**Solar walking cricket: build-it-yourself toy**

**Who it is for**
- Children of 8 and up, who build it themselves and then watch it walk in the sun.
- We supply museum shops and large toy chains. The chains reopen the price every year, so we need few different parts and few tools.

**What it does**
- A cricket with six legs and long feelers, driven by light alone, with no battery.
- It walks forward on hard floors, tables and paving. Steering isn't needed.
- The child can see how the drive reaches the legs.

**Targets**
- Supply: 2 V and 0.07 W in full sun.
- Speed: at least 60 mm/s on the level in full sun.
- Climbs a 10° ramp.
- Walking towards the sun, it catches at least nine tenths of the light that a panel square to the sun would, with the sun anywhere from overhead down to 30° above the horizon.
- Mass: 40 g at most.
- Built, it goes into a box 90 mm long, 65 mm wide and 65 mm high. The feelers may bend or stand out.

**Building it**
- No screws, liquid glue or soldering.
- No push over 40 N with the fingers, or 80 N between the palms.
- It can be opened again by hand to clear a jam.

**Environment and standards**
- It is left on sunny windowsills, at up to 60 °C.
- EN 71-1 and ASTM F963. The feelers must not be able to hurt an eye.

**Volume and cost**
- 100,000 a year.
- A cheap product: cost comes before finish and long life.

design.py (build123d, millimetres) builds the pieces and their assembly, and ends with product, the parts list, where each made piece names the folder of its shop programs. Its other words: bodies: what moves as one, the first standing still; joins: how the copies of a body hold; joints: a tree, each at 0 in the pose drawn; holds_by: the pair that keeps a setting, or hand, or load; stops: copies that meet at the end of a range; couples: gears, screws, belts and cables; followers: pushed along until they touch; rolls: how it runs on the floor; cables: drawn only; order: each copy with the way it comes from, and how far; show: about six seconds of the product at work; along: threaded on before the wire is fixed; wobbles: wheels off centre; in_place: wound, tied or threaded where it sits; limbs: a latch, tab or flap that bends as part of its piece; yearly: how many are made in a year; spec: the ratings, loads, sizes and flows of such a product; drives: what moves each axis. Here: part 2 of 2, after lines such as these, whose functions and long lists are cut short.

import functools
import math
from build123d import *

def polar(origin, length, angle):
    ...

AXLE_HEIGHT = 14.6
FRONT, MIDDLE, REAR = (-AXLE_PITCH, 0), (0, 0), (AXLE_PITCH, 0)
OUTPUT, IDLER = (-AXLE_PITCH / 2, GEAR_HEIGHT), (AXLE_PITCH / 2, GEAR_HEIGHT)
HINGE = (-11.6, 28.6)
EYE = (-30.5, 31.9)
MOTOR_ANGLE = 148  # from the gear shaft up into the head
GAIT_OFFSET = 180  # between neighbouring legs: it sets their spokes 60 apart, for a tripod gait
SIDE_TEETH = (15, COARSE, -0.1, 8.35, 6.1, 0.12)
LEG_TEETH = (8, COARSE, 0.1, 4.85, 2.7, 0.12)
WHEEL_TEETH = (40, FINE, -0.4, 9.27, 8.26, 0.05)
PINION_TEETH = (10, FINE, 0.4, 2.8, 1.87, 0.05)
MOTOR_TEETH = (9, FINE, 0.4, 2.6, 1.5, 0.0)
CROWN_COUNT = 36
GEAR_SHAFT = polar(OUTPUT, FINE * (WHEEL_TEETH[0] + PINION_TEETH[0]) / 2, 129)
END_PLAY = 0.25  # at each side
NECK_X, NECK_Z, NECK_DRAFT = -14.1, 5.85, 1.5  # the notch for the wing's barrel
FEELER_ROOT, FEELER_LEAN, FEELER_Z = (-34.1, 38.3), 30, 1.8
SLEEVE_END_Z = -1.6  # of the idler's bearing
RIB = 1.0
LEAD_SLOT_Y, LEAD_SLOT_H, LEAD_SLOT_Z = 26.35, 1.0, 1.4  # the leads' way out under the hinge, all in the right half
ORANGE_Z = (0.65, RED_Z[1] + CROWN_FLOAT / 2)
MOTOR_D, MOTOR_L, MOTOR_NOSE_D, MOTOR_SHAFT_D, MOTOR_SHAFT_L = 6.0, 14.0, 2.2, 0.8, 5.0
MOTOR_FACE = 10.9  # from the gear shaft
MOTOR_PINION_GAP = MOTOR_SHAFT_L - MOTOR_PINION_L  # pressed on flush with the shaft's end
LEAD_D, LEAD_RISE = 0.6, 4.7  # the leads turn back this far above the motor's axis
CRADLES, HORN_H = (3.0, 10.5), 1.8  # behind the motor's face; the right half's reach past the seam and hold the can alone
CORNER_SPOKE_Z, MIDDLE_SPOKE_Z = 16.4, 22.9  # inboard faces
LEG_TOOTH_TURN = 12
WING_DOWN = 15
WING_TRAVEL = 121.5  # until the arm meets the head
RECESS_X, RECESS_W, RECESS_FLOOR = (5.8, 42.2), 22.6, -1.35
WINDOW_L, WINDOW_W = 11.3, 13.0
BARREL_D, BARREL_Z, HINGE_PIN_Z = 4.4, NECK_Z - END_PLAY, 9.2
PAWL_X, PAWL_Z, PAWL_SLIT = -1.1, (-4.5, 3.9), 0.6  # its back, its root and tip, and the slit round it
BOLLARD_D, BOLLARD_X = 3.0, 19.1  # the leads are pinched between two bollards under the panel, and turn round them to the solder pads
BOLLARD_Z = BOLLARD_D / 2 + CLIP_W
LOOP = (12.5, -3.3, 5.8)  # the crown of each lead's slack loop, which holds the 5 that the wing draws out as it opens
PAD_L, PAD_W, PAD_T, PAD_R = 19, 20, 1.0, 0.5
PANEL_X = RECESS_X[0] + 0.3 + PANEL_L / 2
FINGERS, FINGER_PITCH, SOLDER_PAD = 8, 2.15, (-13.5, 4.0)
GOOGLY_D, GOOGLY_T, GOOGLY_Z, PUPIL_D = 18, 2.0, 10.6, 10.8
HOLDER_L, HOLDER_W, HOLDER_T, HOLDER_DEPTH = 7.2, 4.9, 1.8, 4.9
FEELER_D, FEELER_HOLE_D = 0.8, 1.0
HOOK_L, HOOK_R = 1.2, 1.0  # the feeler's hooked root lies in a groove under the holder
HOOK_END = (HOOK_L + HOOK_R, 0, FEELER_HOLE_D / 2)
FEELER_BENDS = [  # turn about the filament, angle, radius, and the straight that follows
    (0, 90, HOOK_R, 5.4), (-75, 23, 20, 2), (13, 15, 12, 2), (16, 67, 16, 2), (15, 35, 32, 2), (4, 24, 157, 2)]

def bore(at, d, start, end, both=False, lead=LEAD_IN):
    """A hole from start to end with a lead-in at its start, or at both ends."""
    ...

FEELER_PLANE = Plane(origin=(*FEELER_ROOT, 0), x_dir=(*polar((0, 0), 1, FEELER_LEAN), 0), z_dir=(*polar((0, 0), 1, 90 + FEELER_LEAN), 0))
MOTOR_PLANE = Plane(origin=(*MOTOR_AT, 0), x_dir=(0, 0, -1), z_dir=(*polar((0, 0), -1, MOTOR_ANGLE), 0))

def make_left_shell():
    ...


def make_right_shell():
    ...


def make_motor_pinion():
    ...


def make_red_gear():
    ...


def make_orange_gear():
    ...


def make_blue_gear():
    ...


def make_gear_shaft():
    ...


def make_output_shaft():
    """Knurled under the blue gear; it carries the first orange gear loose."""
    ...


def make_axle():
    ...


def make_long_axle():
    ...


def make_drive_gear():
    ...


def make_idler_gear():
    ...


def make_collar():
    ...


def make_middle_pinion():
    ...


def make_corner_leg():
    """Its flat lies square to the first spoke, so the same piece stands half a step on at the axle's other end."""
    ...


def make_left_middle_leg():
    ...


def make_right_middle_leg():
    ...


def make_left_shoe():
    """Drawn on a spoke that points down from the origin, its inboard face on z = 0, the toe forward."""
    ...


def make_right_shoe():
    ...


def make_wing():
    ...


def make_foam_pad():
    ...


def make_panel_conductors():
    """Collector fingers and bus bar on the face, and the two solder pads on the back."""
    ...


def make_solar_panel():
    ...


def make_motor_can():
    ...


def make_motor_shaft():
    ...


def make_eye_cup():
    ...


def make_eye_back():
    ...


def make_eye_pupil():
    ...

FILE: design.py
def make_eye_lens():
    with BuildPart() as lens:
        with BuildSketch(Plane.XZ):
            with BuildLine():
                for film in (0, 0.2):
                    Line((GOOGLY_D / 2 - film, 0.6), (GOOGLY_D / 2 - film, 1.4 - film))
                    TangentArc((0, GOOGLY_T - film), (GOOGLY_D / 2 - film, 1.4 - film), tangent=(1, 0))
                Line((0, GOOGLY_T), (0, GOOGLY_T - 0.2))
                Line((GOOGLY_D / 2, 0.6), (GOOGLY_D / 2 - 0.2, 0.6))
            make_face()
        revolve(axis=Axis.Z)
    return lens.part


def make_antenna_holder():
    """Its underside on z = 0, the two holes along y."""
    with BuildPart() as holder:
        with BuildSketch():
            Circle(HOLDER_L / 2)
            Rectangle(HOLDER_W, HOLDER_L, mode=Mode.INTERSECT)
        extrude(amount=HOLDER_T)
        with BuildSketch(Plane.XY.offset(HOLDER_T)):  # a tongue closes the slit between the feelers
            Rectangle(FEELER_HOLE_D, 2 * FEELER_Z - FEELER_HOLE_D - 0.1)
        extrude(amount=HOLDER_DEPTH - HOLDER_T - 0.25)
        r = FEELER_HOLE_D / 2
        for y in (-FEELER_Z, FEELER_Z):
            add(bore((0, y), FEELER_HOLE_D, 0, HOLDER_T, lead=0.15), mode=Mode.SUBTRACT)
            with BuildSketch(Plane.XZ.offset(y)):  # the hook's groove keeps the feeler from turning
                Polygon((0, 0), (HOLDER_W, 0), (HOLDER_W, 2 * r), (HOOK_R, 2 * r), (r - 0.1, HOOK_R + r), (0, HOOK_R + r), align=None)
            extrude(amount=r + 0.02, both=True, mode=Mode.SUBTRACT)
    return holder.part


def feeler(hand):
    """Heat-set nylon filament that rises from its hook along z and curls outward and back; hand is 1 for the left, -1 for the right."""
    at, heading, toward = Vector(HOOK_END), Vector(-1, 0, 0), Vector(0, 0, 1)
    with BuildPart() as filament:
        with BuildLine():
            at = Line(at, at + heading * HOOK_L) @ 1
            for turn, angle, radius, straight in FEELER_BENDS:
                toward = toward.rotate(Axis((0, 0, 0), heading), hand * turn)
                pivot, spin = Axis(at + toward * radius, heading.cross(toward)), Axis((0, 0, 0), heading.cross(toward))
                arc = ThreePointArc(*(Vertex(at).rotate(pivot, share * angle).center() for share in (0, 0.5, 1)))
                heading, toward = heading.rotate(spin, angle), toward.rotate(spin, angle)
                at = Line(arc @ 1, arc @ 1 + heading * straight) @ 1
        with BuildSketch(Plane(origin=HOOK_END, z_dir=(-1, 0, 0))):
            Circle(FEELER_D / 2)
        sweep()
    return filament.part


def make_left_antenna():
    return feeler(1)


def make_right_antenna():
    return feeler(-1)


# ---------------------------------------------------------------- placing

def meshing(teeth, turn, at, other, other_at):
    """The turn that puts the other gear's teeth in the gaps of this one."""
    line = math.degrees(math.atan2(other_at[1] - at[1], other_at[0] - at[0]))
    return (line + 180 + ((line - turn) * teeth[0] - 180) / other[0]) % (360 / other[0])


DRIVE_TURN = meshing(LEG_TEETH, LEG_TOOTH_TURN, FRONT, SIDE_TEETH, OUTPUT)
IDLER_TURN = meshing(LEG_TEETH, LEG_TOOTH_TURN, MIDDLE, SIDE_TEETH, IDLER)
SECOND_TURN = meshing(WHEEL_TEETH, 0, OUTPUT, PINION_TEETH, GEAR_SHAFT)
FIRST_TURN = meshing(WHEEL_TEETH, SECOND_TURN, GEAR_SHAFT, PINION_TEETH, OUTPUT)
RED_TURN = meshing(WHEEL_TEETH, FIRST_TURN, OUTPUT, PINION_TEETH, GEAR_SHAFT)
ROTOR_TURN = (180 - (RED_TURN - MOTOR_ANGLE) * CROWN_COUNT) / MOTOR_TEETH[0] % (360 / MOTOR_TEETH[0])
AXLE_TURNS = [(FRONT, 0), (MIDDLE, GAIT_OFFSET), (REAR, 0)]  # of the left legs; all three flats face the rear

BODY = Location((0, 0, AXLE_HEIGHT)) * Plane.YZ.location
FLIP = Rotation(0, 180, 0)


def place(at, z=0.0, turn=0.0):
    return BODY * Location((*at, z), turn)


def point(at, z=0.0):
    return [round(v, 3) for v in place(at, z).position]


def shoe_places(side):
    return [place(at, side * (MIDDLE_SPOKE_Z if at == MIDDLE else CORNER_SPOKE_Z), turn + GAIT_OFFSET * (side < 0) + 120 * k) for at, turn in AXLE_TURNS for k in range(3)]


WING = place(HINGE, 0, -WING_DOWN)
PANEL = WING * Location((PANEL_X, RECESS_FLOOR + PAD_T, 0), (-90, 0, 0))
MOTOR = BODY * MOTOR_PLANE.location
HOLDER = BODY * FEELER_PLANE.offset(-HOLDER_DEPTH).location
EYES = [place(EYE), place(EYE) * FLIP]
PUPIL_DROP = (GOOGLY_D - PUPIL_D) / 2 - 0.25

if __name__ == "__main__":
    corner_leg, axle, orange_gear, left_shoe, right_shoe = make_corner_leg(), make_axle(), make_orange_gear(), make_left_shoe(), make_right_shoe()
    eye_cup, eye_back, eye_pupil, eye_lens = make_eye_cup(), make_eye_back(), make_eye_pupil(), make_eye_lens()
    assembly = Compound(children=[
        BODY * make_right_shell(),  # Right shell-1
        BODY * make_left_shell(),  # Left shell-1
        MOTOR * make_motor_can(),  # Motor can-1
        MOTOR * make_motor_shaft(),  # Motor shaft-1
        MOTOR * Location((0, 0, MOTOR_PINION_GAP), ROTOR_TURN) * make_motor_pinion(),  # Motor pinion-1
        place(GEAR_SHAFT) * make_gear_shaft(),  # Gear shaft-1
        place(GEAR_SHAFT, 0, RED_TURN) * make_red_gear(),  # Red gear-1
        place(OUTPUT, ORANGE_Z[0], FIRST_TURN) * orange_gear,  # Orange gear-1
        place(GEAR_SHAFT, ORANGE_Z[1], SECOND_TURN) * orange_gear,  # Orange gear-2
        place(OUTPUT) * make_blue_gear(),  # Blue gear-1
        place(OUTPUT, 0, DRIVE_TURN) * make_output_shaft(),  # Output shaft-1
        place(OUTPUT, 0, DRIVE_TURN) * make_drive_gear(),  # Drive gear-1
        place(IDLER, 0, IDLER_TURN) * make_idler_gear(),  # Idler gear-1
        place(IDLER, SLEEVE_END_Z - END_PLAY) * make_collar(),  # Collar-1
        *[place(at) * axle for at in (FRONT, REAR)],  # Axle
        place(MIDDLE) * make_long_axle(),  # Long axle-1
        *[place(at, 0, turn) * corner_leg for at, turn in AXLE_TURNS[::2]],  # Corner leg
        *[place(at, 0, turn + GAIT_OFFSET) * FLIP * corner_leg for at, turn in AXLE_TURNS[::2]],  # Corner leg
        place(MIDDLE) * make_middle_pinion(),  # Middle pinion-1
        place(MIDDLE, 0, GAIT_OFFSET) * make_left_middle_leg(),  # Left middle leg-1
        place(MIDDLE) * FLIP * make_right_middle_leg(),  # Right middle leg-1
        *[spot * left_shoe for spot in shoe_places(1)],  # Left shoe
        *[spot * right_shoe for spot in shoe_places(-1)],  # Right shoe
        WING * make_wing(),  # Wing-1
        WING * Location((RECESS_X[1] - 0.7 - PAD_L / 2, RECESS_FLOOR, 0), (-90, 0, 0)) * make_foam_pad(),  # Foam pad-1
        PANEL * make_solar_panel(),  # Solar panel-1
        PANEL * make_panel_conductors(),  # Panel conductors-1
        *[eye * eye_cup for eye in EYES],  # Eye cup
        *[eye * Location((0, 0, GOOGLY_Z)) * eye_back for eye in EYES],  # Eye back
        *[eye * Location((0, -PUPIL_DROP, GOOGLY_Z)) * eye_pupil for eye in EYES],  # Eye pupil
        *[eye * Location((0, 0, GOOGLY_Z)) * eye_lens for eye in EYES],  # Eye lens
        HOLDER * make_antenna_holder(),  # Antenna holder-1
        HOLDER * Location((0, -FEELER_Z, 0)) * make_left_antenna(),  # Left antenna-1
        HOLDER * Location((0, FEELER_Z, 0)) * make_right_antenna(),  # Right antenna-1
    ])

# ---------------------------------------------------------------- product

TEAL, YELLOW = "#0f9c8c plastic", "#f9b116 plastic"
MOTOR_UNIT = "coreless motor 6 x 14, shaft 0.8, 2 V, 35 mA, 8000 rpm, with two leads"
PANEL_UNIT = "small solar panel 2 V 35 mA 0.07 W, 35 x 21.5 x 2.6, epoxy"
EYE_UNIT = "googly eye 18 mm, self-adhesive"
LEFT, RIGHT, SUNWARD = [1, 0, 0], [-1, 0, 0], list(PANEL.z_axis.direction)
AXLE_NAMES, AXLES = ["front", "middle", "rear"], ["Axle-1", "Long axle-1", "Axle-2"]
LEGS = {"Left": ["Corner leg-1", "Left middle leg-1", "Corner leg-2"], "Right": ["Corner leg-3", "Right middle leg-1", "Corner leg-4"]}
LEG_RATIO, STAGE_RATIO, CROWN_RATIO = SIDE_TEETH[0] / LEG_TEETH[0], WHEEL_TEETH[0] / PINION_TEETH[0], CROWN_COUNT / MOTOR_TEETH[0]
BELOW_WINDOW = (WING * Location((RECESS_X[0] + WINDOW_L / 2, -MOTOR_L - 6, 0))).position - MOTOR.position
THROUGH_WINDOW = {"turn": {"at": list(MOTOR.position), "axis": LEFT, "angle": 90 - WING_DOWN - MOTOR_ANGLE},
                  "path": [[0, 0, BELOW_WINDOW.Z], [0, BELOW_WINDOW.Y, 0], [3 * MOTOR_L * v for v in SUNWARD]]}


def made(material, finish, *names, **more):
    return {name: {"folder": name.lower().replace(" ", "_"), "material": material, "finish": finish, **more} for name in names}


def shoes(axle):
    return [f"{side} shoe-{3 * axle + n}" for side in LEGS for n in (1, 2, 3)]


def shod_leg(side, axle):
    """Three shoes go on a leg, and the leg on its axle."""
    hand, name = (1 if side == "Left" else -1), f"{side.lower()} {AXLE_NAMES[axle]} leg"
    steps = [{"put": [f"{side} shoe-{n + 1}"], "from": list(-shoe_places(hand)[n].y_axis.direction), "travel": 5} for n in range(3 * axle, 3 * axle + 3)]
    return [{"group": name, "steps": [{"put": [LEGS[side][axle]]}, *steps]}, {"put": ["@" + name], "from": [hand, 0, 0], "travel": 20}]


def cross_axis(name, body, at):
    return {"name": name, "type": "hinge", "on": "shell", "moves": body, "at": point(at), "axis": LEFT}


def lead(finish, side):
    """From the brush cap, back through the cradle's clip, out under the hinge, through a slack loop in the wing's window, and round a bollard to a solder pad."""
    def way(body, frame, x, y, z, heading):
        at = frame * Location((x, y, side * z))
        ahead = at * Location((heading[0], heading[1], side * heading[2]))
        return [body, list(at.position), list((ahead.position - at.position).normalized())]

    paired, sunk = LEAD_D / 2, -LEAD_SLOT_Z / 2
    cap, slot = place(polar(GEAR_SHAFT, MOTOR_FACE + MOTOR_L, MOTOR_ANGLE), sunk, MOTOR_ANGLE), place(MIDDLE, sunk)
    pad, under, wrap = PANEL_X + SOLDER_PAD[0], RECESS_FLOOR + PAD_T / 2, (BOLLARD_D + LEAD_D) / 2
    return {"d": LEAD_D, "finish": finish, "through": [
        way("shell", cap, -0.4, 0, LEAD_D, (1, 0, 0)),
        way("shell", cap, 0.4, 0, LEAD_D, (1, 0, 0)),
        way("shell", cap, 0.4 + LEAD_RISE / 2, -LEAD_RISE / 2, LEAD_D, (0, -1, 0)),
        way("shell", cap, 0.4, -LEAD_RISE, paired, (-1, 0, 0)),
        way("shell", cap, CRADLES[0] + 2 * RIB - MOTOR_L, -LEAD_RISE, paired, (-1, 0, 0)),
        way("shell", cap, CRADLES[0] - MOTOR_L, -LEAD_RISE, paired, (-1, 0, 0)),
        way("shell", slot, NECK_X - 2 * RIB, LEAD_SLOT_Y, paired, (1, 0.05, 0)),
        way("shell", slot, NECK_X, LEAD_SLOT_Y + 0.05, paired, (1, -0.1, 0)),
        way("wing", WING, RECESS_X[0], LOOP[1], paired, (1, 0, 0)),
        way("wing", WING, *LOOP, (1, 0, 0)),
        way("wing", WING, RECESS_X[0] + WINDOW_L - LEAD_D, under - 0.3, paired + 0.6, (1, 0.7, -0.7)),
        way("wing", WING, BOLLARD_X, under, paired, (1, 0, 0)),
        way("wing", WING, BOLLARD_X + wrap, under, BOLLARD_Z, (0, 0, 1)),
        way("wing", WING, BOLLARD_X, under, BOLLARD_Z + wrap, (-1, 0, 0)),
        way("wing", WING, pad, RECESS_FLOOR + PAD_T - LEAD_D / 2, SOLDER_PAD[1], (-1, 0.05, 0))]}


product = {
    "name": "Solar walking cricket",
    "yearly": 100000,
    "pieces": {
        **made("ABS", TEAL, "Left shell", "Right shell", "Corner leg", "Left middle leg", "Right middle leg", "Antenna holder"),
        **made("ABS", YELLOW, "Wing", "Eye cup", "Drive gear", "Idler gear", "Collar", "Middle pinion", "Left shoe", "Right shoe"),
        **made("cold-heading steel C10C", "nickel", "Gear shaft", "Output shaft", "Axle", "Long axle"),
        **made("acetal (POM)", "white plastic", "Motor pinion"),
        **made("acetal (POM)", "#b01824 plastic", "Red gear"),
        **made("acetal (POM)", "#f5822a plastic", "Orange gear"),
        **made("acetal (POM)", "#1440a8 plastic", "Blue gear"),
        **made("PA6", "#35a548 plastic", "Left antenna", "Right antenna", flexible=True),
        **made("foam", "white foam", "Foam pad"),
        "Motor can": {"bought": MOTOR_UNIT, "material": "steel, nickel plated", "finish": "nickel", "grams": 1.5},
        "Motor shaft": {"bought": MOTOR_UNIT, "material": "stainless steel", "finish": "steel", "grams": 0.08},
        "Solar panel": {"bought": PANEL_UNIT, "material": "silicon, fibreglass and epoxy", "finish": "#1c1c1f plastic", "grams": 2.6},
        "Panel conductors": {"bought": PANEL_UNIT, "material": "tinned copper", "finish": "tinned", "grams": 0.07},
        "Eye back": {"bought": EYE_UNIT, "material": "PS", "finish": "white plastic", "grams": 0.16},
        "Eye pupil": {"bought": EYE_UNIT, "material": "PS", "finish": "black plastic", "grams": 0.05},
        "Eye lens": {"bought": EYE_UNIT, "material": "PET", "finish": "clear", "grams": 0.08},
    },
    "bodies": {
        "shell": ["Right shell-1", "Left shell-1"],
        "rotor": ["Motor shaft-1", "Motor pinion-1"],
        "red gear": ["Red gear-1"],
        "first orange gear": ["Orange gear-1"],
        "second orange gear": ["Orange gear-2"],
        "output": ["Output shaft-1", "Blue gear-1", "Drive gear-1"],
        "idler": ["Idler gear-1", "Collar-1"],
        "front legs": ["Axle-1", "Corner leg-1", "Corner leg-3", *shoes(0)],
        "middle legs": ["Long axle-1", "Middle pinion-1", "Left middle leg-1", "Right middle leg-1", *shoes(1)],
        "rear legs": ["Axle-2", "Corner leg-2", "Corner leg-4", *shoes(2)],
        "wing": ["Wing-1", "Foam pad-1", "Solar panel-1", "Panel conductors-1"],
    },
    "joins": [
        ["Left shell-1", "Right shell-1", "press"],
        ["Motor can-1", "Right shell-1", "press"],
        ["Motor pinion-1", "Motor shaft-1", "press"],
        ["Blue gear-1", "Output shaft-1", "press"],
        ["Drive gear-1", "Output shaft-1", "press"],
        ["Collar-1", "Idler gear-1", "press"],
        *[[leg, AXLES[k], "press"] for legs in LEGS.values() for k, leg in enumerate(legs)],
        *[[f"{side} shoe-{3 * k + n}", leg, "press"] for side, legs in LEGS.items() for k, leg in enumerate(legs) for n in (1, 2, 3)],
        ["Foam pad-1", "Wing-1", "glue"],  # the pad is adhesive on both faces
        ["Solar panel-1", "Foam pad-1", "glue"],
        ["Eye cup-1", "Left shell-1", "press"],
        ["Eye cup-2", "Right shell-1", "press"],
        *[[f"Eye back-{n}", f"Eye cup-{n}", "glue"] for n in (1, 2)],  # self-adhesive
    ],
    "joints": [
        cross_axis("middle axle", "middle legs", MIDDLE),
        cross_axis("front axle", "front legs", FRONT),
        cross_axis("rear axle", "rear legs", REAR),
        cross_axis("output shaft", "output", OUTPUT),
        cross_axis("idler", "idler", IDLER),
        cross_axis("second orange gear", "second orange gear", GEAR_SHAFT),
        cross_axis("first orange gear", "first orange gear", OUTPUT),
        cross_axis("red gear", "red gear", GEAR_SHAFT),
        {"name": "rotor", "type": "hinge", "on": "shell", "moves": "rotor", "at": list(MOTOR.position), "axis": list(MOTOR.z_axis.direction)},
        {**cross_axis("wing", "wing", HINGE), "range": [0, WING_TRAVEL], "holds_by": ["Wing-1", "Left shell-1"]},  # the pawl in its flutes
    ],
    "limbs": [{"name": "pawl", "of": "Wing-1", "box": [[-BARREL_D, -BARREL_D, PAWL_Z[0]], [PAWL_X + PAWL_SLIT / 2, BARREL_D, PAWL_Z[1] + PAWL_SLIT / 2]],
               "at": list((WING * Location((PAWL_X - 0.4, 0, PAWL_Z[0]))).position), "axis": SUNWARD, "range": [0, 3]}],
    "followers": [{"joint": "pawl", "between": ["Wing-1", "Left shell-1"], "toward": -1}],
    "stops": [
        {"joint": "wing", "at": 0, "between": ["Wing-1", "Left shell-1"]},  # on the back
        {"joint": "wing", "at": WING_TRAVEL, "between": ["Wing-1", "Left shell-1"]},  # against the head
    ],
    "couples": [
        {"follows": "output shaft", "drive": "middle axle", "ratio": -1 / LEG_RATIO, "between": ["Drive gear-1", "Middle pinion-1"]},
        {"follows": "front axle", "drive": "output shaft", "ratio": -LEG_RATIO, "between": ["Corner leg-1", "Drive gear-1"]},
        {"follows": "idler", "drive": "middle axle", "ratio": -1 / LEG_RATIO, "between": ["Idler gear-1", "Middle pinion-1"]},
        {"follows": "rear axle", "drive": "idler", "ratio": -LEG_RATIO, "between": ["Corner leg-2", "Idler gear-1"]},
        {"follows": "second orange gear", "drive": "output shaft", "ratio": -STAGE_RATIO, "between": ["Orange gear-2", "Blue gear-1"]},
        {"follows": "first orange gear", "drive": "second orange gear", "ratio": -STAGE_RATIO, "between": ["Orange gear-1", "Orange gear-2"]},
        {"follows": "red gear", "drive": "first orange gear", "ratio": -STAGE_RATIO, "between": ["Red gear-1", "Orange gear-1"]},
        {"follows": "rotor", "drive": "red gear", "ratio": -CROWN_RATIO, "between": ["Motor pinion-1", "Red gear-1"]},
    ],
    # The panel's 35 mA give the motor 0.06 mN m at 8000 rpm, and its 40 mA into a stall 0.07; the meshes and plain bearings, 137:1, pass 39%.
    # Walking on the level takes 0.9 mN m. Power enters at the rotor; the drive and the couples are counted from the middle axle
    "drives": [{"joint": "middle axle", "by": ["Motor can-1", "Motor shaft-1"], "rated": 0.0032, "peak": 0.0037, "speed": 352, "brake": False}],
    "rolls": {"along": [0, -1, 0], "wheels": [[f"{name} axle", *shoes(k)] for k, name in enumerate(AXLE_NAMES)], "driven_by": "middle axle",
              "wobbles": True},  # the wheel-legs are centred, but the body bobs 0.7 from shoe to shoe

    # One rail: the panel gives 2 V and 35 mA in full sun, straight to the motor by a red (plus) and a black (minus) lead.
    # There is no cell, driver, switch or sensor: shade stops the robot. The clip in the motor's cradle and the bollards in the wing take any pull off both ends.
    "cables": [lead("red plastic", -1), lead("black plastic", 1)],
    "order": [
        {"put": ["Right shell-1"]},
        {"put": ["Gear shaft-1"], "from": LEFT, "travel": 20},
        {"put": ["Red gear-1"], "from": LEFT, "travel": 20},
        # Motor and panel come as one wired unit, with no plug. The bare motor is dropped through the wing's window, the leads are laid round
        # the bollards, and only then is the panel stuck down and the pinion pressed on.
        {"group": "power unit", "steps": [
            {"put": ["Wing-1"]},
            {"put": ["Foam pad-1"], "from": SUNWARD, "travel": 8},
            {"put": ["Motor can-1", "Motor shaft-1"], **THROUGH_WINDOW},
            {"put": ["Solar panel-1", "Panel conductors-1"], "from": SUNWARD, "travel": 8},
            {"put": ["Motor pinion-1"], "from": list(MOTOR.z_axis.direction), "travel": 6}]},
        {"put": ["@power unit"], "from": LEFT, "travel": 30},  # the leads go into the cradle's clip and the slot under the hinge
        {"group": "feelers", "steps": [{"put": ["Antenna holder-1"]}, {"put": ["Left antenna-1", "Right antenna-1"], "in_place": "threaded"}]},  # tip first, from below
        {"put": ["@feelers"], "from": LEFT, "travel": 20},
        {"put": ["Orange gear-1"], "from": LEFT, "travel": 22},
        {"put": ["Orange gear-2"], "from": LEFT, "travel": 20},
        {"group": "output", "steps": [{"put": ["Output shaft-1"]}, {"put": ["Blue gear-1"], "from": LEFT, "travel": 12}]},
        {"put": ["@output"], "from": LEFT, "travel": 30},
        {"group": "left half", "steps": [{"put": ["Left shell-1"]}, {"put": ["Idler gear-1"], "from": LEFT, "travel": 18}, {"put": ["Collar-1"], "from": RIGHT, "travel": 8}]},
        {"put": ["@left half"], "from": LEFT, "travel": 30},
        {"put": ["Drive gear-1"], "from": LEFT, "travel": 12},
        {"put": AXLES, "from": LEFT, "travel": 50},  # each is turned until its flat faces its tick, and held by its far end while its left leg goes on
        {"put": ["Middle pinion-1"], "from": LEFT, "travel": 16},
        *[step for axle in (0, 2, 1) for side in LEGS for step in shod_leg(side, axle)],
        {"put": ["Eye cup-1"], "from": LEFT, "travel": 10},
        {"put": ["Eye cup-2"], "from": RIGHT, "travel": 10},
        {"put": ["Eye back-1", "Eye pupil-1", "Eye lens-1"], "from": LEFT, "travel": 8},
        {"put": ["Eye back-2", "Eye pupil-2", "Eye lens-2"], "from": RIGHT, "travel": 8},
    ],
    "show": [
        {"move": {"wing": 30}, "seconds": 1},
        {"move": {"middle axle": 1080}, "seconds": 4, "steady": True},
        {"move": {"wing": 0}, "seconds": 1},
    ],
    "spec": {"grams": 30, "volts": 2, "watts": 0.07},
}
